We want to add a rotary indexing table with its own motor to the range, for people who build automatic assembly machines. Their tooling plate carries the work round eight stations, and fixed tooling stands in the middle on a centre that doesn't turn. Plan for 600 a year. The plate with its work has up to 50 kg m² of inertia. A step should take 0.8 s at most, and the table should manage 60 steps a minute when it runs without pausing. Usually it waits at each station, and it has to tell the line's controller that it's there.

At a station it must stop within 30 seconds of arc with no play, and stay put without power. Presses and riveters then work on it: allow 500 N m of turning, 2,000 N m of tilting and 12 kN straight down on the plate. The still centre sees 15 kN down or 8 kN sideways, and shouldn't move more than 0.05 mm sideways. Its cables, a 25 mm bundle, go down the middle and out at the side. It's indoor work at 10 to 40 °C. Nobody should have to change oil, or lift off the tooling plate to lubricate anything.

It has to fit machines that already exist. The plate sits on a 320 mm face, 190 mm above the bed, with six M10 on 265 and two 8 mm dowel holes. The centre comes up through a 150 mm hole in the plate to 211 mm, with six M8 on 110 and two 8 mm dowel holes. The bed is flat, with four M12 on 275 x 330 and two 10 mm dowels. Keep everything but the cables inside 500 x 670 x 260 mm and under 130 kg. There's 400 V three-phase and 24 V DC; use a standard motor of 1.1 kW at most, which a customer can replace anywhere.

# The design

**1. What the load asks**

- A modified sine motion is smooth at both ends. Over 45° in 0.706 s its peak acceleration is 5.53 x 0.785 / 0.706² = 8.7 rad/s², so 50 kg m² needs about 436 N m at the dial.
- The locked dial must hold 500 N m, so locking sizes the rollers.

**2. A barrel cam moves and locks the dial**

A Geneva drive is simpler. At 60 steps a minute its eight-slot wheel peaks at 0.70 x 6.28² = 27.6 rad/s², or 1,380 N m, and its slots need play. A torque motor under the dial would need a separate clamp to hold without power.

I choose a barrel cam with eight rollers, one per station. One cam turn moves the dial 45° in 300° and locks it for 60°. In the dwell, two rollers grip a straight rib from both sides with 0.012 mm of preload each. A push on the dial then acts along the cam and can't turn it.

**3. The cam fills the height under the dial**

From the bed up there are 10 mm of floor, 4 clear, a 124 mm cam, 2 clear and a 50 mm dial: 190 mm.

The rollers are 40 mm across on a 211 mm circle. The cam's axis lies 97.5 mm from the dial's, so 500 N m puts 500 / 0.0975 = 5.1 kN on one roller.

- Contact: 5.1 kN over 20.5 mm of rib gives about 680 MPa, low for steel at 60 HRC.
- Stud: 5.1 kN x 13.7 mm on its 23.4 mm relieved section gives about 56 MPa.
- Preload comes on top: even at twice the force, the rib would see 960 MPa and the stud 112 MPa.

**4. The dial rests near its rim**

A needle thrust cage of 260 x 290 mm carries the dial. If the inner cage, 100 x 135, carried the tilt alone, its edge load would be (137.5 / 58.75)² = 5.5 times as high. It works from above instead and holds the dial down. A radial needle cage runs round the column. With ring and bore at their plain sizes it would have 0.004 mm of play, some 8 seconds of arc, and the pressed-in studs widen the bore by up to 118 x 0.035/24 x 8 x 24² / (252² - 118²) = 0.016 mm more. So before the studs go in, the bore is ground 0.022 mm smaller than the measured ring and needles. That leaves 0.006 mm of preload, and a little more where the dial is wider.

Tilting by 2,000 N m makes a couple of about 10 kN between the two thrust cages. If only ten of the lower cage's 81 needles carried it, they would see about 1,300 MPa. A washer, ground 0.01 mm thicker than the gauged gap, removes the dial's play up and down.

**5. The still centre is part of the frame**

The centre flange sits on a hollow column cast into the housing. Under the rollers' room the column continues as a stem with four ribs to the walls, which stiffen it sideways. Cables drop through the 50 mm bore, leave the stem by an arch 30 mm wide and pass a window in the right wall.

**6. The motor folds back beside the housing**

A motor in line with the cam would make the table 398 + 273 = 671 mm long, just over the longer limit, and would leave the whole reduction to the gears. A belt turns the drive back, so the motor lies in front, 14 mm clear of the bed.

The belt can't do all the reduction: with 28 teeth on the motor, the other pulley would need 533 teeth and be 850 mm across. It does 72/28, and two spur stages do 70/27 and 60/21, 19.05 in all. At 1,350 rpm the cam makes 71 turns a minute.

Peak power in the step is 5.46 x 50 x 0.785² / 0.706³, about 480 W. With 92% efficiency that is about 520 W, so a 750 W brake motor of frame 80 B14 will do.

**7. Stopping inside the dwell**

The dwell lasts 0.14 s at full speed. A flag pinned to the cam's end trips an inductive switch ahead of mid-dwell; the motor is cut and its spring brake stops the cam. The estimate is some 34° of cam from signal to standstill, of the 54° then left in the dwell. The same brake holds the cam without power.

**8. Oil below, grease above**

Cam, gears and rollers dip in 3.7 litres of oil, filled to 124 mm above the bed. The room is sealed, with air above the oil to take up its swell. The dial's three cages lie higher and run in grease, from nipples in the right and rear walls. The plate stays on.

**Making**

- *Housing, drive cover, belt case:* sand-cast iron. Cores form the housing's oil room, column and dry room in one piece; a weldment would need many oil-tight seams. At 600 a year the patterns stay in use. The castings have draft, round corners and mostly 3 to 4 mm of stock on machined faces and bores.
- *Dial and centre flange:* 42CrMo4, turned, hardened on the dial's needle tracks and on both seal lands, and ground. The dial's bore is ground last, to the column ring, measured on its column, and to its needles.
- *Cam:* 100Cr6, turned, milled on five axes and induction hardened. Journals and gripping flanks are then ground between the same centres. Idle flanks are cut back by 0.7 mm.
- *Rollers, thrust race, preload washer:* 100Cr6, turned, hardened and ground. The rollers are ground last, as a set, to their cam's measured ribs.
- *Studs, gears, shafts, bearing plate, thrust ring:* 16MnCr5, case hardened and ground where they fit or run. Wheels and pinions are hobbed.
- *Flag and end washers:* turned C45.
- *Belt lid and end cover:* laser-cut 1.5 mm steel sheet.

Bought: brake motor, bearings and cages, seals, pulleys, belt, switch, lock nut, keys, pins, plugs, nipples and screws. The 260 x 290 cage and the dial's two slim seals are made to order.

**Assembly**

1. Press the far cam bearing and the countershaft's needle bearing into the housing.
2. Push in the cam with its wheel through the 126 mm bulkhead bore, then the countershaft. Fit the bearing plate and set the cam's thrust cages with the lock nut.
3. Put in the input shaft with the counter wheel in mesh, then the countershaft's ball bearing. Close with the drive cover on its dowels.
4. Fit the cam's seal, flag, switch and end cover.
5. Fit the column's ring and cage, the thrust race, the lower cage and the outer seal.
6. Press the studs with their rollers into the dial. Warm it to 20 °C above the housing, which widens its bore by 0.027 mm, lower it over the column's needles with the cam in dwell, and let it cool.
7. Lay in the upper cage, gauge the gap and grind the washer. Add the inner seal and the centre flange.
8. Prime the grease ways, fill the oil, then fit belt case, motor, pulleys, belt and lid.

**Check against the brief**

| Target | Verdict |
|---|---|
| 0.8 s step, 60 a minute | met by calculation at full speed: 0.71 s, 71 a minute; the run-up from a stop to be tested |
| 50 kg m² | met by calculation: 520 W peak from a 750 W motor; the drag of cam, cages and seals, which has the other 230 W, is to be measured |
| 30 seconds of arc, no play | no play: met by calculation, with 0.012 mm of preload at each gripping roller and 0.006 mm in the column's needle cage, as long as the dial is less than 4 °C warmer than the column; that difference at work, the drag and heat that this cage adds, and accuracy, to be tested |
| Holds without power | met by rib and spring brake |
| 500 N m locked | met: rib 680 MPa and cam's thrust needles about 1,000 MPa, of the 4,000 MPa in ISO 76 for rollers at rest; stud 56 MPa, of some 600 at yield |
| 12 kN down on the plate | 150 N a needle for a central load; 167 mm out, where it also tilts by 2,000 N m, 13.8 kN on the near side, or 1,500 MPa on ten needles; the housing's shelf under them to be tested |
| 2,000 N m tilt | to be tested for stiffness |
| Centre, 15 kN down | about 4 MPa at the column's joint; pan and ribs to be tested |
| Centre, 8 kN sideways within 0.05 mm | estimate 0.03 mm at 10 kN; to be tested |
| 25 mm cable bundle | met: 30 mm at the arch |
| Signal at the station | given by flag and switch, by estimate 6° of cam after the dial has stopped; that margin is to be tested |
| No oil change | sealed, but spent grease gathers in the oil; oil life to be tested with that grease in it |
| Lubrication with the plate on | met: both nipples are in the walls, their axes 25 mm or more below the plate |
| Plate, centre and bed patterns | met: six M10 on 265 at 190 mm, six M8 on 110 at 211 mm on a 148 mm centre, four M12 on 275 x 330, each with two dowel holes |
| 500 x 670 x 260 mm | met: 448 x 598 x 228 |
| 130 kg | met: about 112 kg |
| 600 a year | open: at ten hours a cam, milling takes 6,000 hours, so more than one five-axis machine must be planned |
| Standard motor, 1.1 kW at most | met: 0.75 kW |
| 400 V three-phase, 24 V DC | met by motor, brake and switch |
| 10 to 40 °C | pressure in the sealed oil room to be tested |

Trade-offs that I accept:

- The cam takes some ten hours to cut, by estimate, and its rollers fit only that cam.
- After an emergency stop in mid-step the cam must run on into its dwell. The shock of such a stop, and the motor's heat with frequent starts, are to be tested.
- The level plug must be out while greasing, because spent grease falls into the oil.
- The belt lid has no gasket.

design.py (build123d, millimetres) builds the pieces and their assembly, and ends with product, the parts list, where each made piece names the folder of its shop programs. Its other words: bodies: what moves as one, the first standing still; joins: how the copies of a body hold; joints: a tree, each at 0 in the pose drawn; after: joints that move first; couples: gears, screws, belts and cables; followers: pushed along until they touch; cables: drawn only; order: each copy with the way it comes from, and how far; show: about six seconds of the product at work; stands: false if it is held, hung or bolted down; mounted: what a wall, door or bench holds; along: threaded on before the wire is fixed; pushed: stays until it is moved on; carries: the load of its use; yearly: how many are made in a year; spec: the ratings, loads, sizes and flows of such a product; drives: what moves each axis; tools: tool points with their payload; harnesses: wires and cables with their ends, holds and runs, cut to length; fills: oil, gas, sand, potting or vacuum in a vessel, not drawn; tolerances: datums, sizes and fits that matter, by piece. Part 1 of 4:

FILE: design.py
"""Cam-driven rotary indexing table with eight stations, a belt drive and a brake motor.

The dial turns about z. The drive side is -x, the motor lies in front, the cam behind.
Pieces on the level shafts have their own z along +x, their x along +y.
"""

import functools
import math

from build123d import *


# ---------------------------------------------------------------- dial and centre
STATIONS = 8
STEP = 360 / STATIONS
DIAL_D, DIAL_TOP, DIAL_RIM, DIAL_EDGE = 320, 190, 10, 1.5
DIAL_HOLES_D, DIAL_THREAD, DIAL_THREAD_DEPTH = 265, 10, 15
DIAL_LAND_D, DIAL_TRACK_Z = 290, 164  # the outer seal's land and the thrust track
DIAL_HUB_D, DIAL_FOOT_Z, DIAL_COLLAR_D, DIAL_COLLAR_Z = 252, 140, 132, 134  # the collar carries the raceway past the needles' ends and over the column's shoulder
DIAL_BORE, DIAL_STEP_D, DIAL_STEP_Z = 118, 105, 168.5  # the step clears the column's snap ring
DIAL_LIP_D, DIAL_LIP_Z, DIAL_WELL_D, DIAL_WELL_Z = 100.6, 171.5, 135.6, 175.5  # the well centres the upper cage, and the lip's narrow gap keeps its grease in
CENTRE_D, CENTRE_TOP, CENTRE_BORE, CENTRE_GAP = 148, 211, 55, 1
CENTRE_HOLES_D, CENTRE_THREAD, CENTRE_THREAD_DEPTH = 110, 8, 16  # an eye bolt DIN 580 M8, shank 13, seats on its collar
CENTRE_SCREWS_D, CENTRE_SINK = 74, 9
CENTRE_LAND_D = 135  # the inner seal's land
DOWEL_D, CENTRE_DOWEL_Z, CENTRE_DOWEL_L = 10, 159, 32
PIN_D, DIAL_PIN_L, DIAL_PIN_OUT, CENTRE_PIN_L, CENTRE_PIN_OUT = 8, 20, 10, 32, 17
FOLLOWER_R, STUD_D = 105.5, 24
STUD_JOURNAL_D, STUD_HEAD_D, STUD_HEAD_T = 26, 34, 3
ROLLER_D, ROLLER_BORE, ROLLER_Z, ROLLER_PLAY, ROLLER_CAGE_L = 40, 30, 116.5, 0.2, 22
ROLLER_L, ROLLER_EDGE = DIAL_FOOT_Z - ROLLER_Z - ROLLER_PLAY, 0.8
STUD_Z = ROLLER_Z - STUD_HEAD_T  # the head lies under the roller, so that needles back all of the cam's contact
STUD_L, STUD_JOURNAL_L, STUD_EDGE = DIAL_TOP - STUD_Z, DIAL_FOOT_Z - STUD_Z, 0.5
STUD_PRESS, PIP_D, PIP_MOUTH, PIP_DEPTH = 0.035, 2.5, 5.3, 5
RACE_D, RACE_BORE, RACE_T, RACE_EDGE, CAGE_T = 294, 256, 4, 0.6, 4
RACE_Z, RACE_PRESS = DIAL_TRACK_Z - CAGE_T - RACE_T, 0.08
RACE_DAM_D, RACE_DAM_H = 260, 3.5  # centres the lower cage, and makes a trough that holds its grease
PRELOAD_WASHER_BORE, PRELOAD_GAP, DIAL_PRELOAD = 100.2, 2.5, 0.01  # the washer is so much thicker than the gap over the upper cage
COLUMN_D, COLUMN_BORE, COLUMN_TOP = 100, 50, 174
COLUMN_SHOULDER_D, COLUMN_SHOULDER_L, COLUMN_FOOT_D = 117.4, 5, 164  # the shoulder's narrow gap in the dial's collar keeps the grease in the column's cage
COLUMN_LEAN = (100, 51)  # over the cam: from that height, at that angle
COLUMN_RING_D, COLUMN_RING_L, COLUMN_RING_Z, COLUMN_RING_EDGE = 110, 30, 138, 1.1
SNAP_WIRE, SNAP_GAP, SNAP_GROOVE_R, SNAP_Z = 3.2, 6.5, 1.8, 169.2  # DIN 7993 A100, above that ring
CENTRE_CORD_BORE = 88  # the O-ring between column and flange
OUTER_SEAL, INNER_SEAL = (DIAL_LAND_D, 310, 8), (CENTRE_LAND_D, 150, 7)  # shaft, bore, width; slimmer than DIN 3760, so made to order
ROOT_R = 0.6  # a turned inside corner
SINK_R, KEYWAY_R, KEY_EDGE = 0.762, 0.381, 0.4  # the corners of counterbores and keyways, and the chamfer of keys
RELIEF_L, RELIEF_DEPTH = 2.5, 0.3  # where a ground seat meets its shoulder
DOWEL_OVER, DOWEL_UNDER = 0.015, 0.01  # tolerance m6; a reamed hole that holds its pin is N7
DOWEL_SLIP_D = DOWEL_D + 0.03  # F7, in the piece that lifts off its dowels
DOWEL_POSITION = 0.03  # the zone in which each of the drive cover's dowel holes lies
SLIP, PUSH = 0.03, 0.015  # what a sliding shaft is under its hole, and one that a keyed wheel is pushed onto by hand
NEEDLE_UNDER = 0.002  # needles of grade G2
BEARING_PRESS, CUP_PRESS = 0.01, 0.02  # a shaft is k5 in a ball bearing, and a bore N6 round a drawn cup
WHEEL_PRESS, COLUMN_PRESS = 0.04, 0.025  # what the cam is over its wheel's bore, and the column, m6, over its ring's
RING_GROWTH = 0.02  # of that ring's raceway, which is drawn as it sits; the dial's bore is as much over its round size, less what preloads the needles
COLUMN_PRELOAD = 0.006  # what the dial's bore is under the column's ring and needles, once the studs are pressed in

# ---------------------------------------------------------------- housing
STOCK, BORE_STOCK = 4, 3  # cast onto the faces and into the bores that are machined
DRAFT, POCKET_DRAFT, CORNER_R, COVE_R, EDGE_R = 1, 2, 5, 4, 2
LEAN = math.tan(math.radians(DRAFT))
LEAD_IN, CUP_LEAD_IN = 0.8, 0.5  # chamfer at the mouth of a seat, and of a needle cup's
CUT_EDGE = 0.4  # cut edges that a hand meets are broken
HOUSING_TOP, OCTAGON = 175, 330
FRONT_Y, REAR_Y, NOTCH_X, FACE_X = -114, 171, 116, -201
RING_D, RING_TOP, RING_COVE = 324, 179, (169, 8)  # the cove round the ring: the radius at which it runs out, and its own
BOSS_X, BOSS_Y, BOSS_TOP = 169, 139, 135  # round the cam's far end
FOOT_T, FOOT_X, FOOT_FRONT, FOOT_REAR, FOOT_CORNER = 22, 162, -154, 224, 15
FOOT_HOLE_D, FOOT_SINK_D, FOOT_SINK, FOOT_DOWEL_D = 13.5, 25, 5, 10  # for M12
FOOT_HOLES = [(x, y) for x in (-137.5, 137.5) for y in (-130, 200)]
FOOT_DOWELS = [(x, 200) for x in (-112.5, 112.5)]
FILLER_AT, PLUG_D, PLUG_SEAT_D, PLUG_SINK = (-158, 147), 10, 17, 1.5
WALL, FLOOR = 9, 10
TROUGH_FRONT, TROUGH_REAR, TROUGH_END = 31, 163, 107
PAN_Z, SHELF_Z = 110, 144  # the rollers' room
RIB_T, RIB_Z = 9, 10  # under the pan the column's stem and its ribs go down to that height
STEM_D, STEM_ARCH = 76, (2, 30, 50)  # the arch lets cables out toward the window: its middle in y, width and top
BULKHEAD_X, BULKHEAD_T, SPOT_FACE = -160, 12, 2.5
PINION_ROOM_X, PINION_ROOM_Y, PINION_HOLE_D, PINION_SEAT_D = -116, -13, 54, 50
COUNTER_BOSS_D = 32  # as cast, round the countershaft's needle cup; the cam passes it by 3
WINDOW_AT, WINDOW_W, WINDOW_H, WINDOW_R = (-18, 54), 64, 56, 12  # for cables from the centre bore
OIL_LEVEL, OIL_LITRES = 124, 3.7  # cam, gears and the rollers' needles dip in; the air above takes up the warm oil's swell, so the room needs no breather
OIL_PORTS = [(-172, z) for z in (21, OIL_LEVEL + PLUG_D / 2)]  # x and z of drain and level plug in the rear wall
DRAIN_AT, DRAIN_D = (62, 15), 8  # from the trough through the bulkhead
NIPPLE_D, NIPPLE_THREAD, NIPPLE_SEAT_D, NIPPLE_SINK = 8, 8, 14, 2  # M8 x 1, for the grease of the dial's three cages
GREASE_WAY_D, GREASE_ANGLE, GREASE_Z, RACE_GREASE_Z = 4, 22.5, PAN_Z - WALL, 165  # up the column between a screw and a dowel; under the pan; to the lower cage
GREASE_CORD_BORE, GREASE_CORD_D, GREASE_CORD_SINK = 5, 1.5, 1.2  # the O-ring where that way passes from the column to the flange
GREASE_GROOVE_D, GREASE_GROOVE_DEPTH = 3.175, 1.2  # across the flange's shoulder, behind the preload washer
COLUMN_THREAD, COVER_THREAD, CASE_THREAD, END_COVER_THREAD, LID_THREAD = 20, 19, 15, 9, 13  # depths
COVER_T = 23
COVER_X = FACE_X - COVER_T
COVER_LAND, COVER_WALL, COVER_SINK, COVER_SINK_D = 22, 12, 9, 14  # the land is the joint face where screws pass
COVER_SCREWS = [(163.5, 10.5), (160.5, 164.5), (78, 164.5), (-4, 164.5), (-84, 164.5), (-104.5, 88), (-105, 10.5), (18, 10.5)]
COVER_DOWELS, COVER_DOWEL_L = [(120, 164.5), (-60, 10.5)], 30  # captive between two blind holes
COVER_JACKS = [(138, 164.5), (-78, 10.5)]  # M8 threads beside them, in which two of its screws push the cover off
CORD_D, CORD_GROOVE_W, CORD_GROOVE_DEPTH, CORD_OUT = 2, 2.7, 1.5, 3.5  # the cover's O-ring, and how far outside the opening it lies
END_COVER_D, END_COVER_SCREWS_D, END_COVER_COUNT, SHEET = 82, 73, 6, 1.52

# ---------------------------------------------------------------- cam
CAM_Y, CAM_Z = FOLLOWER_R * math.cos(math.radians(STEP / 2)), 76
CAM_D, CAM_HUB_D, BARREL_L, BARREL_COVE, BARREL_EDGE, RIB_EDGE = 124, 76, 152, 2, 0.5, 0.2
CAM_ROOT_D, TRACK_ROOT_D, TRACK_COVE = 60, 65, 6.5  # the shaft beside the barrel; the track's floor and its coves, which take a ball mill of 12 and end below the rollers
RIB_ENDS, RIB_END_Z = {-1: 120, 1: 208}, 60  # by side, degrees from mid-dwell at which a flat takes the outer rib down to the root; where it begins along the cam
DWELL = 60  # degrees of the cam in which the dial is locked
FLANK_PRELOAD, FLANK_RELIEF = 0.012, 0.7  # all round the cam a rib is so much too thick at each roller that grips it; a roller's other flank is cut back
# By flank, ahead of the roller and behind it: from and to how many degrees past the cam's crown it grips. Each is more than a step.
# So the roller on the crown bears all through mid-step, and changes flanks only after it, while its two neighbours hold the dial.
GRIPS, RAMP = {-1: (-42, 8), 1: (13, 59)}, 5
INNER_REACH, OUTER_REACH = 60, 45  # degrees to each side of the cam's crown in which a roller can touch these flanks
CAM_END_X, CAM_JOURNAL_D, CAM_SEAT_D, CAM_SHOULDER_X, CAM_EDGE = -197, 40, 50, -100, 1
CAM_THREAD_D, CAM_THREAD_PITCH, CAM_THREAD_L, CAM_NECK_D, CAM_NECK_L = 35, 1.5, 13, 32.7, 4  # the neck is the thread's run-out, DIN 76
FAR_SHOULDER_X, FAR_BEARING_X, FAR_SEAL_X, FLAG_X = 104, 111, 139, 149
FAR_NEEDLES, NEAR_NEEDLES, COUNTER_NEEDLES = (50, 58, 25, 43), (40, 47, 20, 41), (15, 21, 16, 21)  # drawn cups: shaft, bore, width, needles
FAR_CUP_SEAT_D, NEAR_CUP_SEAT_D, COUNTER_CUP_SEAT_D = (cup[1] - CUP_PRESS for cup in (FAR_NEEDLES, NEAR_NEEDLES, COUNTER_NEEDLES))
CUP_WALL = 1
CAM_SEAL, INPUT_SEAL = (45, 62, 8), (25, 40, 7)  # DIN 3760
FLAG_ROOM_D, FLAG_ROOM_X = 64, 149  # the cam's seal passes the switch's thread without touching it
THRUST_D, THRUST_T, CAM_WASHER_T = 70, 3, 4  # AXK 5070, and the raceway washer LS 5070 that covers the wheel's keyway
PLATE_D, PLATE_RIM_D, PLATE_T, PLATE_SCREWS_D, PLATE_EAR, PLATE_COVE, PLATE_CLEAR = 126, 127, 10, 144, 17, 8, 1
THRUST_RING_D, THRUST_RING_T = 71, 10
FLAG_D, FLAG_L, FLAG_LOBE_D, FLAG_LOBE_L, FLAG_ANGLE, FLAG_COVE = 44, 16, 56, 12, 40, 6
FLAG_STUB_D, FLAG_STUB_L, FLAG_SINK, FLAG_THREAD = 20, 3, 8, 18
FLAG_PIN_D, FLAG_PIN_L, FLAG_PIN_R, FLAG_PIN_HOLE_D = 4, 16, 16, 4.2  # half in the cam's end, in line with the lobe: it times the flag to the dwell
SWITCH_X, SWITCH_D, SWITCH_GAP, SWITCH_L, SWITCH_THREAD_L, SWITCH_SEAT_D = 158, 12, 1, 60, 42, 26
SWITCH_Y = CAM_Y + FLAG_LOBE_D / 2 + SWITCH_GAP
PLATE_X = BULKHEAD_X - PLATE_T
CAM_WHEEL_X = BULKHEAD_X + BULKHEAD_T + THRUST_T
THRUST_RING_X = PLATE_X - THRUST_T - THRUST_RING_T

# ---------------------------------------------------------------- gears and belt
CAM_MODULE, CAM_TEETH, CAM_PINION_TEETH, CAM_WHEEL_W, CAM_KEY_L = 2, 60, 21, 24, 36
INPUT_MODULE, COUNTER_TEETH, INPUT_TEETH, COUNTER_WHEEL_W = 1.25, 70, 27, 15
BACKLASH, HOB_TIP_R = 0.06, 0.38  # taken off each wheel's teeth; the hob's tip radius, in modules
INPUT_Y, DRIVE_Z = -40, 92
COUNTER_WHEEL_X, COUNTER_HUB_L, COUNTER_HUB_D, COUNTER_SEAT_D, COUNTER_D, COUNTER_KEY_L = -200, 30, 34, 22, 28, 25
INPUT_D, INPUT_KEY_L, INPUT_THREAD, SHAFT_EDGE = 30, 22, 16, 0.5
COVER_BEARING_X = FACE_X - 1  # the inner face of both bearings in the drive cover
INPUT_BOSS_X, END_FLOAT, BEARING_SHOULDER = -180, 0.2, 3
SMALL_BEARING, INPUT_BEARING = (20, 42, 12), (25, 52, 15)  # 6004 and 6205
BELT_PITCH, BELT_W, BELT_TEETH, BELT_LAND, BELT_BACK = 5, 25, 135, 0.57, 1.17  # HTD 675-5M-25
BELT_TOOTH = [(0.58, 1.94), (1.07, 1.6), (1.43, 0.97), (1.7, 0)]  # half a tooth: along the belt, below the land
SMALL_TEETH, LARGE_TEETH, PULLEY_W, GROOVE_W, GROOVE_DEPTH, TOOTH_TIP_R = 28, 72, 27, 3.5, 2.2, 0.5
PULLEY_BORE, PULLEY_X, PULLEY_SEAT_X, PULLEY_EDGE = 19, -264.5, -234, 0.5
LARGE_HUB_D, LARGE_RIM_D, LARGE_WEB, RECESS_R = 36, 95, 9, 2
FLANGE_D, FLANGE_T, FLANGE_FLAT_D, FLANGE_FLARE, SMALL_HUB_D, TEETH_Z = 50, 1.5, 45, 0.5, 30, 2.3
END_WASHER_D, END_WASHER_T, END_WASHER_BORE, SUNK_HEAD_D = 28, 3.5, 7.2, 13.44
KEYS = {6: (6, 3.5, 2.8), 14: (9, 5.5, 3.8)}  # DIN 6885, by width: height, depth in the shaft, depth in the hub
RATIO = CAM_TEETH / CAM_PINION_TEETH * COUNTER_TEETH / INPUT_TEETH * LARGE_TEETH / SMALL_TEETH

# ---------------------------------------------------------------- belt case
CASE_W, CASE_RIM, CASE_WALL, CASE_SINK, CASE_R = 45, 5.5, 7, 1.5, 3  # the back is so much thicker than the wall, but under the screws
CASE_HIGH, CASE_LOW, CASE_CORNER = 83, 65, 25  # half heights at the large and the small pulley
CASE_SLOPE_Y, CASE_FRONT_Y, CASE_NOSE = (-116, -137), -315, 10
CASE_RELIEF_Y, CASE_RELIEF = (-168, -112), 2
CASE_SPIGOT_D, CASE_SCREWS = 70, 120  # a square, so that the drive can be turned down
BELT_TAKE_UP, LID_BOSS_D, SCREW_SEAT_D = 4, 18, 15
LID_SCREWS = [(y, DRIVE_Z + side * z) for y, z in ((-308, 53), (-157, 58), (36, 38)) for side in (1, -1)]
LID_X = COVER_X - CASE_W

# ---------------------------------------------------------------- brake motor, from its flange: IEC 80 B14
MOTOR_FLANGE_D, MOTOR_SPIGOT_D, MOTOR_SPIGOT_T, MOTOR_SCREWS_D, MOTOR_SHAFT_L, MOTOR_KEY_L = 120, 80, 3, 100, 40, 32
MOTOR_RPM, MOTOR_NM, EFFICIENCY = 1350, 5.3, 0.92  # the efficiency is that of belt and gears
MOTOR_THREAD, MOTOR_END_THREAD, ROTOR_SHAFT_D, MOTOR_RECESS_D = 14, 16, 25, 48
FRAME_D, FIN_D, FIN_FROM, FIN_TO, FIN_FLAT, FIN_SINK = 130, 156, 36, 164, (60, 108), (2, 3)  # the tips are level between those places, and sink to both ends
FIN_PITCH, SIDE_FIN_PITCH, FIN_ROOT, FIN_T, FIN_DRAFT = 10.7, 10.2, 44, 3.6, 1.7
SHIELD_RIM, SHIELD_GAP, FLANGE_RIB = (28, 34), 1, (7, 3, 8)  # the drive-end shield's rim, from and to; its ribs: high, thick, long
LUG_R, LUG_W, LUG_THREAD, LUG_FROM, LUG_TO, REAR_LUG_FROM = 72, 10, 27, 22, 52, 146
TOP_PADS, TOP_PAD, TOP_SQUARE_AT, TOP_SQUARE, TOP_DIMPLE_D = (72.5, 128), (18, 5), 139.5, 11, 5
EYE_BOSS_D, EYE_THREAD_D, EYE_THREAD = 14, 8, 12
EARTH_BOSS_AT, EARTH_BOSS_D, EARTH_BOSS_UP, EARTH_HOLE = (159, 19), 7, 72, (3.4, 6)
FOOT_PADS, FOOT_PAD, FOOT_PAD_OUT = (5 * SIDE_FIN_PITCH, 70), (22, 16, 3), 72
COWL_D, COWL_END, COWL_SEAM, COWL_SCREW_AT, COWL_WALL, COWL_R = 154, 273, 210, 173, 1, 12
COWL_SLOT, COWL_PLAY, COWL_BOSS_D, COWL_THREAD = (8, 4.5), 0.2, 10, 10
GRILLE_PITCH, GRILLE_HOLE, GRILLE_HUB_D, GRILLE_D = 10, 7.5, 30, 116
BRAKE_AT, BRAKE_D, BRAKE_BORE, BRAKE_L, BRAKE_GAP, BRAKE_PLATES = 182, 103, 31, 50, 0.2, (7, 7, 6)  # friction flange, disc and armature
BRAKE_SLEEVES_D, BRAKE_SLEEVE_D, BRAKE_DISC_D, BRAKE_HUB_L = 90, 9, 79, 20
FAN_AT, FAN_D, FAN_L, FAN_DISC_D, FAN_HUB_D, FAN_BLADES, FAN_BLADE_L, FAN_T = 238, 136, 24, 120, 30, 9, 44, 2
BOX_AT, BOX_L, BOX_W, BOX_FROM, BOX_TO, BOX_WALL, BOX_CORNER, BOX_BOSS = 100.5, 143, 104, 85, 117, 3, 11, (11.6, 12)
NECK_AT, NECK_L, NECK_W, NECK_R = 79, 82, 96, 4
NECK_PAD, BOX_PAD_W, BOX_PAD_TO, PAD_T = (58, 81.5, 5), 59, 113.5, 2  # the neck's pad: wide, how far out, corner
KNOCK_OUTS = [(64, 68, NECK_W, 20), (95.5, 69, NECK_W, 16), (63, 100, BOX_W, 26), (94.5, 99.5, BOX_W, 20)]  # along, out, between, across
KNOCK_OUT_DEPTH, KNOCK_OUT_GROOVE = 6.5, (3, 3)  # the groove round each disc: wide, deep
BOX_LID_L, BOX_LID_W, BOX_LID_T, BOX_LID_R, BOX_SCREWS, BOX_THREAD = 150, 110, 5, 6, (138, 98), 14
PANEL_IN, PANEL_T, PANEL_CORNER, PANEL_SLOPE = 4, 2.5, 13, 35
GLAND_OUT, POWER_GLAND_UP, BRAKE_GLAND_UP = 101, 13, -17
POWER_CABLE_D, BRAKE_CABLE_D = 8, 5.2
GLANDS = [(20, 25, 28, POWER_CABLE_D), (16, 19, 24, BRAKE_CABLE_D)]  # thread, across flats, high, cable
BOARD_AT, BOARD_FLOOR, BOARD_T, TERMINAL_PITCH = 70, 77, 16, 20
LUG_T, LOCK_WASHER_T = 0.8, 0.8  # the earth lead's ring, and its washer, pressed flat
BRAKE_BLOCK_AT, BRAKE_POLES, EARTH_AT = (126, -28), 6, (124, 38)

# ---------------------------------------------------------------- standard parts
PITCH = {4: 0.7, 5: 0.8, 6: 1, 8: 1.25, 10: 1.5}
M4_CLEAR, M5_CLEAR, M6_CLEAR, M8_CLEAR, M8_SINK_D, HOLE_EDGE = 4.5, 5.5, 6.6, 9, 15, 0.3
CAP_HEAD = {8: (13, 6)}  # ISO 4762: head, key
PAN_HEAD = {4: (8, 3.1), 5: (9.5, 3.7)}  # ISO 7045: across, high
HEX_HEAD = {5: (8, 3.5)}  # ISO 4017: across flats, high
BUTTON_HEAD = {6: (10.5, 3.3, 4)}  # ISO 7380: across, high, key
WASHERS = {5: (5.3, 10, 1), 6: (6.4, 12, 1.6)}  # ISO 7089: bore, across, thick
UP = (Align.CENTER, Align.CENTER, Align.MIN)
DOWN = (Align.CENTER, Align.CENTER, Align.MAX)
FLIP = Rot(180, 0, 0)


def polar(radius, angle, centre=(0, 0)):
    return centre[0] + radius * math.cos(math.radians(angle)), centre[1] + radius * math.sin(math.radians(angle))


def bearing_of(a, b):
    return math.degrees(math.atan2(b[1] - a[1], b[0] - a[0]))


def meshed(turn, teeth, other_teeth, line):
    """How far a wheel is turned to mesh with one that is turned by turn; line points from that one to it."""
    return (line + 180 + 180 / other_teeth + (line - turn) * teeth / other_teeth) % (360 / other_teeth)


# The countershaft lies below the line from cam to input shaft, at both centre distances.
CAM_AT, INPUT_AT = (CAM_Y, CAM_Z), (INPUT_Y, DRIVE_Z)
CAM_CENTRES = CAM_MODULE * (CAM_TEETH + CAM_PINION_TEETH) / 2
INPUT_CENTRES = INPUT_MODULE * (COUNTER_TEETH + INPUT_TEETH) / 2
SPAN = math.dist(CAM_AT, INPUT_AT)
COUNTER_LINE = bearing_of(CAM_AT, INPUT_AT) + math.degrees(math.acos((CAM_CENTRES**2 + SPAN**2 - INPUT_CENTRES**2) / (2 * CAM_CENTRES * SPAN)))
COUNTER_AT = polar(CAM_CENTRES, COUNTER_LINE, CAM_AT)
COUNTER_TURN = meshed(0, CAM_TEETH, CAM_PINION_TEETH, COUNTER_LINE)
INPUT_TURN = meshed(COUNTER_TURN, COUNTER_TEETH, INPUT_TEETH, bearing_of(COUNTER_AT, INPUT_AT))

# The belt's length places the motor.
SMALL_R, LARGE_R = (teeth * BELT_PITCH / math.tau for teeth in (SMALL_TEETH, LARGE_TEETH))
BELT_FREE = BELT_TEETH * BELT_PITCH - math.pi * (SMALL_R + LARGE_R)
BELT_CENTRES = (BELT_FREE + math.sqrt(BELT_FREE**2 - 8 * (LARGE_R - SMALL_R) ** 2)) / 4
BELT_LEAN = math.asin((LARGE_R - SMALL_R) / BELT_CENTRES)
BELT_RUN = BELT_CENTRES * math.cos(BELT_LEAN)
BELT_PHASE = (BELT_RUN + LARGE_R * (math.pi / 2 + BELT_LEAN - math.radians(INPUT_TURN))) % BELT_PITCH
MOTOR_AT = (INPUT_Y - BELT_CENTRES, DRIVE_Z)
MOTOR_TURN = math.degrees(math.pi / 2 + BELT_LEAN - BELT_PHASE / SMALL_R)
BELT_X = PULLEY_X + TEETH_Z + PULLEY_W / 2


# ================================================================ shared features
def outline(*points, plane=Plane.XZ):
    """A closed profile; on XZ it is (radius, height), to be revolved. A third number rounds that corner."""
    with BuildSketch(plane) as profile:
        with BuildLine():
            Polyline(*[point[:2] for point in points], close=True)
        make_face()
        for u, v, radius in (point for point in points if len(point) == 3):
            fillet(profile.vertices().sort_by_distance((u, v, 0))[0], radius)
    return profile.sketch


def ring(bore, d, low, high, edge=0, lead_in=0):
    """The profile of a ring, with chamfers outside and in the bore."""
    rim = [(d / 2 - edge, low), (d / 2, low + edge), (d / 2, high - edge), (d / 2 - edge, high)] if edge else [(d / 2, low), (d / 2, high)]
    hole = [(bore / 2 + lead_in, high), (bore / 2, high - lead_in), (bore / 2, low + lead_in), (bore / 2 + lead_in, low)] if lead_in else [(bore / 2, high), (bore / 2, low)]
    return outline(*rim, *hole)


def relief_groove(r, z, way):
    """DIN 509 E, from a shoulder at z that way along a ground seat."""
    return [(r - RELIEF_DEPTH, z, ROOT_R), (r - RELIEF_DEPTH, z + way * RELIEF_L / 2), (r, z + way * RELIEF_L)]


def steps_line(start, *steps, edge=0.5, relieved=()):
    """The turned line of a shaft from start: each step is (diameter, to). Outer corners are chamfered and inner ones round; the relieved diameters end in a groove."""
    points, low = [], start
    sizes = [0, *(d for d, _ in steps), 0]
    for k, (d, high) in enumerate(steps):
        ends = []
        for z, way, other in ((low, 1, sizes[k]), (high, -1, sizes[k + 2])):
            if d > other + 2 * (edge + ROOT_R):
                ends.append([(d / 2 - edge, z), (d / 2, z + way * edge)])
            elif other > d + 2 * (edge + ROOT_R):
                ends.append(relief_groove(d / 2, z, way) if d in relieved else [(d / 2, z, ROOT_R)])
            else:  # a low step is a ramp
                ends.append([(d / 2, z + way * max(d - other, 0))])
        points += ends[0] + ends[1][::-1]
        low = high
    return points


def solid_of(line):
    """The profile between a turned line and its axis."""
    return outline((0, line[0][1]), *line, (0, line[-1][1]))


@functools.cache
def centre_hole():
    """Down from z = 0, for the centres of lathe and grinder."""
    with BuildPart() as hole:
        cone = (PIP_MOUTH - PIP_D) / 2 / math.tan(math.radians(30))
        revolve(outline((0, 0), (PIP_MOUTH / 2, 0), (PIP_D / 2, -cone), (PIP_D / 2, -PIP_DEPTH), (0, -PIP_DEPTH - 0.3 * PIP_D)), Axis.Z)
    return hole.part


@functools.cache
def drilled(d, depth):
    """A blind hole down from z = 0, with its chamfer and the drill's point."""
    with BuildPart() as hole:
        revolve(outline((0, 0), (d / 2 + HOLE_EDGE, 0), (d / 2, -HOLE_EDGE), (d / 2, -depth), (0, -depth - 0.3 * d)), Axis.Z)
    return hole.part


@functools.cache
def tapped(d, depth, fine=None):
    """A blind thread down from z = 0, coarse or of that fine pitch; the core hole goes three pitches further."""
    pitch = fine or PITCH[d]
    core, end = (d - pitch) / 2, depth + 3 * pitch
    with BuildPart() as hole:
        revolve(outline((0, 0), (d / 2, 0), (d / 2, -depth), (core, -depth), (core, -end), (0, -end - 0.6 * core)), Axis.Z)
    return hole.part


def passage(d, length):
    """A drilled way down from z = 0, which runs its radius past the one that it meets after that length."""
    with BuildPart() as hole:
        revolve(outline((0, 0), (d / 2, 0), (d / 2, -length - d / 2), (0, -length - 0.8 * d)), Axis.Z)
    return hole.part


def round_sink(d, depth):
    """A counterbore down from z = 0 in a piece that is hardened."""
    with BuildPart() as sink:
        Cylinder(d / 2, depth, align=DOWN)
        fillet(sink.edges().group_by(Axis.Z)[0], SINK_R)
    return sink.part


def facing(point, way):
    """The place whose z points that way."""
    return Plane(point, x_dir=(0, 1, 0) if way[0] else (1, 0, 0), z_dir=way).location


def on_axis(at, x, turn=0):
    """A place on a level axis through (y, z), its z along +x."""
    return facing((x, *at), (1, 0, 0)) * Rot(0, 0, turn)


def outward(at, x, turn=0):
    """The same, its z toward the drive side."""
    return facing((x, *at), (-1, 0, 0)) * Rot(0, 0, turn)


def key_seat(d, width, z):
    """The floor of a keyway on a shaft's +x side, the key's length along the shaft."""
    return Plane((d / 2 - KEYS[width][1], 0, z), x_dir=(0, 0, 1), z_dir=(1, 0, 0))


def keyway(d, width, length, z):
    with BuildSketch(key_seat(d, width, z)) as slot:
        SlotOverall(length, width)
    return slot.sketch


def milled_keyway(d, width, length, z):
    with BuildPart() as slot:
        extrude(keyway(d, width, length, z), KEYS[width][0])
        fillet(slot.edges().group_by(Axis.X)[0], KEYWAY_R)
    return slot.part


def keyed_bore(d, width, length, edge):
    """A hub's bore up from z = 0, chamfered at both ends, its keyway toward +x."""
    with BuildPart() as bore:
        Box(d / 2 + KEYS[width][2], width, length, align=(Align.MIN, Align.CENTER, Align.MIN))
        fillet(bore.edges().group_by(Axis.X)[-1].filter_by(Axis.Z), KEYWAY_R)
        revolve(outline((0, 0), (d / 2 + edge, 0), (d / 2, edge), (d / 2, length - edge), (d / 2 + edge, length), (0, length)), Axis.Z)
    return bore.part


def tip_d(module, teeth):
    return module * (teeth + 2)


def tooth_gaps(module, teeth, z):
    """The gaps between involute teeth of 20 degrees as the hob rolls them, at height z, one tooth on the x axis."""
    pitch, nose, slope = module * teeth / 2, HOB_TIP_R * module, math.radians(20)
    half, sunk, top = (math.pi * module / 2 + BACKLASH) / 2, 1.25 * module - nose, pitch + 1.1 * module

    def rolled(aside, depth, normal):
        """Where that point of the hob's tooth cuts, as radius and angle."""
        x, y = depth / math.tan(normal), pitch - depth
        return math.hypot(x, y), math.degrees(math.atan2(x, y) - (x - aside) / pitch)

    land = half - sunk * math.tan(slope) - nose / math.cos(slope)
    root = [rolled(land + nose * math.cos(a), sunk + nose * math.sin(a), a) for a in map(math.radians, (90, 70, 50, 36, 26, 20))]
    low, high = sunk + nose * math.sin(slope), math.sin(slope) * (pitch * math.sin(slope) - math.sqrt(top**2 - (pitch * math.cos(slope)) ** 2))
    flank = [rolled(half - depth * math.tan(slope), depth, slope) for depth in (low + (high - low) * (k / 5) ** 0.7 for k in range(6))]
    with BuildSketch(mode=Mode.PRIVATE) as gap:
        with BuildLine():
            Spline(*[polar(r, -angle) for r, angle in root[::-1]], *[polar(r, angle) for r, angle in root])
            for side in (1, -1):
                Spline(*[polar(r, side * angle) for r, angle in flank])
            ThreePointArc(polar(top, -flank[-1][1]), (top, 0), polar(top, flank[-1][1]))
        make_face()
    with BuildSketch(Plane.XY.offset(z)) as gaps:
        with PolarLocations(0, teeth, 180 / teeth):
            add(gap.sketch)
    return gaps.sketch


# ================================================================ housing and its covers
def area(x0, x1, y0, y1):
    with BuildSketch() as patch:
        with Locations((x0, y0)):
            Rectangle(x1 - x0, y1 - y0, align=(Align.MIN, Align.MIN))
    return patch.sketch


def drawn(plan, end, start=-STOCK, angle=DRAFT):
    """A body on that plan which narrows with the draft, from the height start to end."""
    with BuildPart() as body:
        with BuildSketch(Plane.XY.offset(start)):
            add(plan)
        extrude(amount=end - start)
        draft(body.faces().filter_by(Plane.XY, reverse=True), Plane((0, 0, start), z_dir=(0, 0, end - start)), angle)
    return body.part


def tapered(d, depth, radius=0):
    """A round boss or hollow of a casting, down from z = 0, with its draft."""
    end = d / 2 - depth * math.tan(math.radians(POCKET_DRAFT))
    with BuildPart() as body:
        revolve(outline((0, 0), (d / 2, 0), (end, -depth, radius) if radius else (end, -depth), (0, -depth)), Axis.Z)
    return body.part


def hourglass(d, reach):
    """A cast hole that widens to both sides of the parting on z = 0."""
    mouth = d / 2 + reach * math.tan(math.radians(POCKET_DRAFT))
    with BuildPart() as body:
        revolve(outline((0, -reach), (mouth, -reach), (d / 2, 0), (mouth, reach), (0, reach)), Axis.Z)
    return body.part


def uprights(body):
    return [edge for edge in body.edges() if abs(edge.tangent_at().Z) > 0.9]


def housing_plan(inset=0):
    """The walls seen from above, at the top."""
    flat, half = OCTAGON / 2, OCTAGON / 2 * math.tan(math.radians(22.5))
    with BuildSketch() as plan:
        Polygon((FACE_X - STOCK, FRONT_Y), (-flat - half - FRONT_Y, FRONT_Y), (-half, -flat), (half, -flat), (flat, -half), (flat, half),
                (NOTCH_X, flat + half - NOTCH_X), (NOTCH_X, REAR_Y), (FACE_X - STOCK, REAR_Y), align=None)
        offset(amount=-inset, kind=Kind.INTERSECTION)
    return plan.sketch


def housing_boss():
    """Round the cam's far end."""
    spread = (BOSS_TOP + STOCK) * LEAN
    with BuildPart() as boss:
        add(drawn(area(TROUGH_END, BOSS_X + BORE_STOCK + spread, 2 * CAM_Y - BOSS_Y - spread, BOSS_Y + spread), BOSS_TOP))
        fillet(boss.faces().sort_by(Axis.Z)[-1].edges().filter_by(Axis.X), CORNER_R)
    return boss.part


def housing_feet():
    with BuildPart() as feet:
        with BuildSketch(mode=Mode.PRIVATE) as plan:
            add(area(-FOOT_X, FOOT_X, FOOT_FRONT, FOOT_REAR))
            chamfer(plan.vertices(), FOOT_CORNER)
        add(drawn(plan.sketch, FOOT_T))
        fillet(uprights(feet), CORNER_R)
        fillet(feet.edges().group_by(Axis.Z)[-1], EDGE_R)
    return feet.part


@functools.cache
def housing_outside():
    """As cast, with stock under the sole, at both ends and on the ring; it draws from the sole."""
    with BuildPart() as outside:
        add(drawn(housing_plan(-(HOUSING_TOP + STOCK) * LEAN), RING_TOP + STOCK))
        fillet([edge for edge in uprights(outside) if edge.center().X > FACE_X], CORNER_R + 1)
        with BuildSketch(Plane.XZ):
            with BuildLine():
                toe, radius = RING_COVE
                cove = RadiusArc((toe, HOUSING_TOP), (RING_D / 2, HOUSING_TOP + radius - math.sqrt(radius**2 - (toe - RING_D / 2) ** 2)), radius)
                Polyline(cove @ 1, (RING_D / 2 - 2 * STOCK * LEAN, RING_TOP + STOCK), (OCTAGON, RING_TOP + STOCK), (OCTAGON, HOUSING_TOP), cove @ 0)
            make_face()
        revolve(axis=Axis.Z, mode=Mode.SUBTRACT)
        walls = [face for face in outside.faces() if face.bounding_box().min.Z < 0 and face.center().X > FACE_X]
        fillet([edge for face in walls for edge in face.edges() if edge.bounding_box().min.Z > HOUSING_TOP - 1], EDGE_R)
        for body in (housing_boss(), housing_feet()):
            add(body)
            fillet([edge for edge in outside.edges(Select.NEW) if edge.center().Z > 0], COVE_R)
    return outside.part


SEAL_SEAT_Z, TROUGH_X, COLUMN_FOOT_Z = RING_TOP - OUTER_SEAL[2], BULKHEAD_X + BULKHEAD_T, COLUMN_RING_Z - COLUMN_SHOULDER_L
# The seats of the dial's seal and race, and the column, are turned in one chucking
DIAL_SEATS_LINE = [(OUTER_SEAL[1] / 2 + 0.5, RING_TOP), (OUTER_SEAL[1] / 2, RING_TOP - 1), (OUTER_SEAL[1] / 2, SEAL_SEAT_Z), (RACE_D / 2 + 0.5, SEAL_SEAT_Z), (RACE_D / 2, SEAL_SEAT_Z - 1),
                   (RACE_D / 2, RACE_Z), (RACE_BORE / 2, RACE_Z), (RACE_BORE / 2, COLUMN_FOOT_Z), (COLUMN_SHOULDER_D / 2, COLUMN_FOOT_Z), (COLUMN_SHOULDER_D / 2, COLUMN_RING_Z),
                   ((COLUMN_D + COLUMN_PRESS) / 2, COLUMN_RING_Z), ((COLUMN_D + COLUMN_PRESS) / 2, COLUMN_TOP - 2), (COLUMN_D / 2 - 0.5, COLUMN_TOP), (0, COLUMN_TOP)]
SNAP_GROOVE_AT = ((COLUMN_D - SNAP_WIRE) / 2 + SNAP_GROOVE_R, SNAP_Z)
CENTRE_CORD_GROOVE = [((CENTRE_CORD_BORE + CORD_D + side * CORD_GROOVE_W) / 2, COLUMN_TOP + up * CORD_GROOVE_DEPTH) for side, up in ((-1, 1), (-1, -1), (1, -1), (1, 1))]


def column_casting():
    """The column on its conical foot; behind, it leans out over the cam"""
    column, shoulder, foot = COLUMN_D / 2 + BORE_STOCK, COLUMN_SHOULDER_D / 2 + BORE_STOCK, COLUMN_FOOT_D / 2
    with BuildPart() as post:
        revolve(solid_of([(foot, PAN_Z - WALL - COVE_R), (foot, PAN_Z), (shoulder, COLUMN_FOOT_Z), (shoulder, COLUMN_RING_Z + BORE_STOCK),
                          (column, COLUMN_RING_Z + BORE_STOCK, BORE_STOCK), (column, COLUMN_TOP + BORE_STOCK, BORE_STOCK)]), Axis.Z)
        knee = (TROUGH_FRONT, COLUMN_LEAN[0])
        extrude(outline((TROUGH_FRONT, CAM_Z), knee, polar(CAM_D, COLUMN_LEAN[1], knee), CAM_AT, plane=Plane.YZ), foot + 1, both=True, mode=Mode.SUBTRACT)
    return post.part


def roller_pan():
    """The rollers' room, with the opening above it"""
    steps = [(RACE_BORE / 2, SHELF_Z - COVE_R - BORE_STOCK), (RACE_BORE / 2, RACE_Z), (RACE_D / 2, RACE_Z), (RACE_D / 2, SEAL_SEAT_Z), (OUTER_SEAL[1] / 2, SEAL_SEAT_Z), (OUTER_SEAL[1] / 2, RING_TOP + 1)]
    with BuildPart() as pan:
        with BuildSketch(Plane.XY.offset(PAN_Z)) as plan:
            add(housing_plan(WALL))
            add(area(TROUGH_X, OCTAGON, -OCTAGON, TROUGH_REAR - 3 * CORNER_R), mode=Mode.INTERSECT)
            fillet(plan.vertices(), CORNER_R + 3)
        extrude(amount=SHELF_Z - PAN_Z)
        fillet(pan.edges().filter_by(Plane.XY), COVE_R)
        with Locations(on_axis(CAM_AT, TROUGH_END - COVE_R)):
            Cylinder(FAR_NEEDLES[1] / 2 + WALL, BOSS_X - TROUGH_END, align=UP, mode=Mode.SUBTRACT)
        with BuildSketch(Plane.XZ) as opening:
            Polygon((0, SHELF_Z - COVE_R), *[(r - BORE_STOCK, z + BORE_STOCK) for r, z in steps], (0, RING_TOP + STOCK), align=None)
            fillet([v for v in opening.vertices() if (round(v.X + BORE_STOCK), round(v.Y - BORE_STOCK)) in steps[2::2]], BORE_STOCK)
        revolve(axis=Axis.Z)
    return pan.part


def cam_trough():
    """With the pinion's room in front of it, and the corner under the filler"""
    with BuildPart() as trough:
        with BuildSketch(Plane.XY.offset(FLOOR)) as plan:
            add(area(TROUGH_X, TROUGH_END, TROUGH_FRONT, TROUGH_REAR))
            add(area(TROUGH_X, PINION_ROOM_X - SPOT_FACE, PINION_ROOM_Y, TROUGH_REAR))
            fillet(plan.vertices(), CORNER_R + 3)
        extrude(amount=PAN_Z + 2 * COVE_R - FLOOR)
        fillet(trough.edges().group_by(Axis.Z)[0], COVE_R)
        with BuildPart() as upper:  # behind the pan
            with BuildSketch(Plane.XY.offset(PAN_Z)) as plan:
                add(area(TROUGH_X, TROUGH_END, TROUGH_FRONT, TROUGH_REAR))
                fillet(plan.vertices().group_by(Axis.Y)[-1], CORNER_R + 3)
            extrude(amount=SHELF_Z - PAN_Z)
            fillet(upper.edges().group_by(Axis.Z)[-1].sort_by(Axis.Y)[1:], COVE_R)
        with BuildPart() as corner:
            with BuildSketch(Plane.XY.offset(SHELF_Z - 2 * COVE_R)) as plan:
                add(area(TROUGH_X, -70, 95, TROUGH_REAR))
                Circle(OCTAGON / 2, mode=Mode.SUBTRACT)
                fillet(plan.vertices(), CORNER_R + 3)
            extrude(amount=HOUSING_TOP - FLOOR - SHELF_Z + 2 * COVE_R)
            fillet(corner.edges().group_by(Axis.Z)[-1], COVE_R)
        with BuildPart(mode=Mode.SUBTRACT) as boss:  # of the countershaft's needle cup
            with Locations(on_axis(COUNTER_AT, PINION_ROOM_X - SPOT_FACE)):
                Cylinder(COUNTER_BOSS_D / 2, COUNTER_NEEDLES[2] + WALL + CORNER_R, align=UP)
            fillet(boss.edges().group_by(Axis.X)[-1], CORNER_R)
    return trough.part


@functools.cache
def oil_room():
    """As cored, with the openings for the cam and the pinion"""
    with BuildPart() as room:
        add(roller_pan())
        add(cam_trough())
        add(column_casting(), mode=Mode.SUBTRACT)
        with Locations(on_axis(CAM_AT, TROUGH_END)):
            Cylinder(FAR_NEEDLES[1] / 2 - BORE_STOCK, BOSS_X - TROUGH_END + 2 * STOCK, align=UP)
        with BuildSketch(Plane.YZ.offset(BULKHEAD_X - SPOT_FACE)):
            with Locations(CAM_AT):
                Circle(PLATE_D / 2 - BORE_STOCK)
        extrude(amount=BULKHEAD_T + SPOT_FACE + COVE_R)
        with Locations(on_axis(COUNTER_AT, BULKHEAD_X)):
            Cylinder(PINION_HOLE_D / 2, 2 * THROUGH_BULKHEAD)
        with BuildPart() as window:  # under the filler
            with Locations((FILLER_AT[0] + 4, FILLER_AT[1] - 5, HOUSING_TOP - FLOOR)):
                Box(32, 32, 22, align=DOWN)
            fillet(window.edges(), COVE_R)
    return room.part


def gear_mouth(out=0):
    """The opening that the drive cover closes, in y and z"""
    front, top, corner = FRONT_Y + COVER_LAND, HOUSING_TOP - COVER_LAND, 15.5
    with BuildSketch() as mouth:
        Polygon((front, COVER_LAND), (28, COVER_LAND), (28 + COVER_LAND - FLOOR, FLOOR), (TROUGH_REAR - corner, FLOOR), (TROUGH_REAR, FLOOR + corner), (TROUGH_REAR, top), (front, top), align=None)
        fillet(mouth.vertices(), CORNER_R + 5)
        if out:
            offset(amount=out)
    return mouth.sketch


@functools.cache
def gear_room():
    """The room behind the drive cover, as cored"""
    back, start = BULKHEAD_X - SPOT_FACE, FACE_X - 2 * STOCK
    with BuildPart() as room:
        with BuildSketch(Plane.YZ.offset(start)):
            add(gear_mouth())
        extrude(amount=back - start)
        with BuildSketch(Plane.YZ.offset(back)):  # the boss of the input shaft's bearing
            with Locations(INPUT_AT):
                Circle(SMALL_BEARING[1] / 2 + WALL + 1)
        extrude(amount=INPUT_BOSS_X - BORE_STOCK - back, taper=POCKET_DRAFT, mode=Mode.SUBTRACT)
        fillet(room.edges().group_by(Axis.X)[-1], COVE_R)
        with BuildPart() as hollow:
            with Locations(on_axis(INPUT_AT, INPUT_BOSS_X - BORE_STOCK)):
                Cylinder(SMALL_BEARING[1] / 2 - BEARING_SHOULDER, BORE_STOCK + SMALL_BEARING[2] + 2 * COVE_R, align=UP)
            fillet(hollow.edges().group_by(Axis.X)[-1], COVE_R)
    return room.part


def dry_plan():
    """The opening in the sole"""
    lean, back = (PAN_Z - WALL + STOCK) * LEAN, TROUGH_FRONT - WALL
    with BuildSketch() as plan:
        add(housing_plan(WALL - (HOUSING_TOP + STOCK) * LEAN))
        add(area(TROUGH_X - lean, OCTAGON, -OCTAGON, 2 * CAM_Y - BOSS_Y), mode=Mode.INTERSECT)
        add(area(FACE_X, TROUGH_END + WALL - 1, back + 1, REAR_Y), mode=Mode.SUBTRACT)
        add(area(FACE_X, PINION_ROOM_X - SPOT_FACE + WALL - 1, PINION_ROOM_Y - WALL + 1, REAR_Y), mode=Mode.SUBTRACT)
    return plan.sketch


GREASE_AT = polar(CENTRE_SCREWS_D / 2, GREASE_ANGLE)

def pan_bays(under):
    """The hollows up to that height between the column's stem, four ribs from it to the corners, and the ledge round the grease way"""
    with BuildPart() as bays:
        with BuildSketch(mode=Mode.PRIVATE) as plan:
            add(dry_plan())
            Circle(STEM_D / 2 - 1, mode=Mode.SUBTRACT)
            with PolarLocations(0, 4, 202.5, 180):
                Rectangle(OCTAGON, RIB_T - 2 * (PAN_Z - WALL + STOCK) * LEAN, align=(Align.MIN, Align.CENTER), mode=Mode.SUBTRACT)
            if under > GREASE_Z - WALL:
                add(area(0, OCTAGON, GREASE_AT[1] - WALL, GREASE_AT[1] + WALL), mode=Mode.SUBTRACT)
        for bay in plan.faces():
            add(drawn(bay, under))
        fillet(uprights(bays), CORNER_R)
        fillet(bays.edges().group_by(Axis.Z)[-1], COVE_R)
    return bays.part


@functools.cache
def dry_room():
    """The room under the pan, open below, with the centre bore and the cable window"""
    under, (arch_y, arch_w, arch_top) = PAN_Z - WALL, STEM_ARCH
    with BuildPart() as room:
        add(drawn(dry_plan(), under))
        fillet(uprights(room), CORNER_R)
        split(bisect_by=Plane.XY.offset(RIB_Z), keep=Keep.BOTTOM)
        for top in (GREASE_Z - WALL, under):
            add(pan_bays(top))
        with BuildPart(mode=Mode.SUBTRACT) as boss:  # of the countershaft's needle cup
            with BuildSketch(Plane.YZ.offset(PINION_ROOM_X)):
                with Locations((COUNTER_AT[0], under)):
                    SlotCenterToCenter(2 * (under - COUNTER_AT[1]), COUNTER_NEEDLES[1] + 2 * WALL, rotation=90)
            extrude(amount=COUNTER_CUP_DEPTH + WALL)
            fillet(boss.edges().group_by(Axis.X)[-1], CORNER_R)
        fillet(room.edges().sort_by_distance((PINION_ROOM_X + COUNTER_CUP_DEPTH + WALL, *COUNTER_AT))[0], COVE_R - 1)
        with BuildPart() as pocket:  # under the cam's far bearing
            add(drawn(area(TROUGH_END + WALL - 1, OCTAGON / 2 - WALL + (HOUSING_TOP + STOCK) * LEAN, TROUGH_FRONT, BOSS_Y - WALL + 2), CAM_Z - CAM_SEAL[1] / 2 - WALL))
            fillet(uprights(pocket), CORNER_R)
            fillet(pocket.edges().group_by(Axis.Z)[-1], COVE_R)
        with Locations((0, 0, -STOCK)):
            Cylinder(COLUMN_BORE / 2, STOCK + COLUMN_TOP + BORE_STOCK, align=UP)
        left, right = arch_y - arch_w / 2, arch_y + arch_w / 2
        extrude(outline((left, 0), (right, 0), (right, arch_top, WINDOW_R), (left, arch_top, WINDOW_R), plane=Plane.YZ), STEM_D / 2 + CORNER_R, dir=(1, 0, 0))
        with BuildSketch(Plane.YZ.offset(OCTAGON / 2 - 2 * WALL)):
            with Locations(WINDOW_AT):
                RectangleRounded(WINDOW_W, WINDOW_H, WINDOW_R)
        extrude(amount=3 * WALL)
    return room.part


def plate_outline(d, ear):
    """The bearing plate with its four ears, or the room for it"""
    with BuildSketch() as plate:
        Circle(d / 2)
        for angle in (45, 135):
            SlotCenterToCenter(PLATE_SCREWS_D, ear, rotation=angle)
        fillet([v for v in plate.vertices() if abs(math.hypot(v.X, v.Y) - d / 2) < 0.01 and abs(v.Y) > 1], PLATE_COVE)
    return plate.sketch


def plate_room():
    """In y and z"""
    return Pos(*CAM_AT) * plate_outline(PLATE_D + 2 * PLATE_CLEAR, PLATE_EAR + 2 * PLATE_CLEAR)


@functools.cache
def seat(d, depth, edge=LEAD_IN):
    """A bore down from z = 0, with its lead-in."""
    with BuildPart() as bore:
        revolve(outline((0, 0), (d / 2 + edge, 0), (d / 2, -edge), (d / 2, -depth), (0, -depth)), Axis.Z)
    return bore.part


CENTRE_SCREWS = [polar(CENTRE_SCREWS_D / 2, 45 + 90 * k) for k in range(4)]
CENTRE_DOWELS = [polar(CENTRE_SCREWS_D / 2, 180 * k) for k in range(2)]
PLATE_SCREWS = [polar(PLATE_SCREWS_D / 2, 45 + 90 * k, CAM_AT) for k in range(4)]
END_COVER_SCREWS = [polar(END_COVER_SCREWS_D / 2, 90 + 360 * k / END_COVER_COUNT, CAM_AT) for k in range(END_COVER_COUNT)]
CASE_SCREWS_AT = [(INPUT_Y + y * CASE_SCREWS / 2, DRIVE_Z + z * CASE_SCREWS / 2) for y in (-1, 1) for z in (-1, 1)]
MOTOR_SCREWS = [polar(MOTOR_SCREWS_D / 2, 45 + 90 * k, MOTOR_AT) for k in range(4)]
PLUG_SEATS = [facing((*FILLER_AT, HOUSING_TOP - PLUG_SINK), (0, 0, 1)), *(facing((x, REAR_Y - 1, z), (0, 1, 0)) for x, z in OIL_PORTS)]
SWITCH_SEAT = facing((SWITCH_X, BOSS_Y - 1, CAM_Z), (0, 1, 0))
# Grease from the right nipple goes up the column and through the flange to the rim of the upper cage, inward through it, and down through the column's cage.
# From the rear one it goes round the lower cage and inward through it. The spent grease falls into the bath
NIPPLE_SEATS = [facing((OCTAGON / 2 - NIPPLE_SINK, GREASE_AT[1], GREASE_Z), (1, 0, 0)), facing((0, REAR_Y - NIPPLE_SINK, RACE_GREASE_Z), (0, 1, 0))]
GREASE_PORT, GREASE_PORT_D = Pos(*GREASE_AT, COLUMN_TOP), GREASE_CORD_BORE + 2 * GREASE_CORD_D
GREASE_WAYS = [(GREASE_PORT, COLUMN_TOP - GREASE_Z), (NIPPLE_SEATS[0], NIPPLE_SEATS[0].position.X - GREASE_AT[0]), (NIPPLE_SEATS[1], NIPPLE_SEATS[1].position.Y - RACE_D / 2)]  # mouth, length
COUNTER_CUP_DEPTH, THROUGH_BULKHEAD, PLUG_HOLE_L = COUNTER_NEEDLES[2] + 3, BULKHEAD_T + COVE_R + 4, 2 * WALL + 4
CENTRE_DOWEL_DEPTH, COVER_DOWEL_DEPTH = COLUMN_TOP - CENTRE_DOWEL_Z + 2, COVER_DOWEL_L / 2 + 1
INPUT_FACE_D, INPUT_SEAT_DEPTH = SMALL_BEARING[1] + 2 * (WALL + 2), SMALL_BEARING[2] + END_FLOAT


def hole_edge(d):
    """The chamfer at a hole's mouth on z = 0."""
    return seat(d, 2 * HOLE_EDGE, HOLE_EDGE)


def rims(body, plane):
    """The outlines of the body's faces in that plane."""
    return [edge for face in body.faces().filter_by(plane) if plane.contains(face.center()) for edge in face.outer_wire().edges()]


SOLE, JOINT_FACE, BOSS_FACE = Plane.XY, Plane.YZ.offset(FACE_X), Plane.YZ.offset(BOSS_X)


@functools.cache
def housing_faced():
    """The outside with sole, ring and both ends faced."""
    with BuildPart() as faced:
        add(housing_outside())
        extrude(area(FACE_X, BOSS_X, -OCTAGON, OCTAGON), RING_TOP, mode=Mode.INTERSECT)
    return faced.part
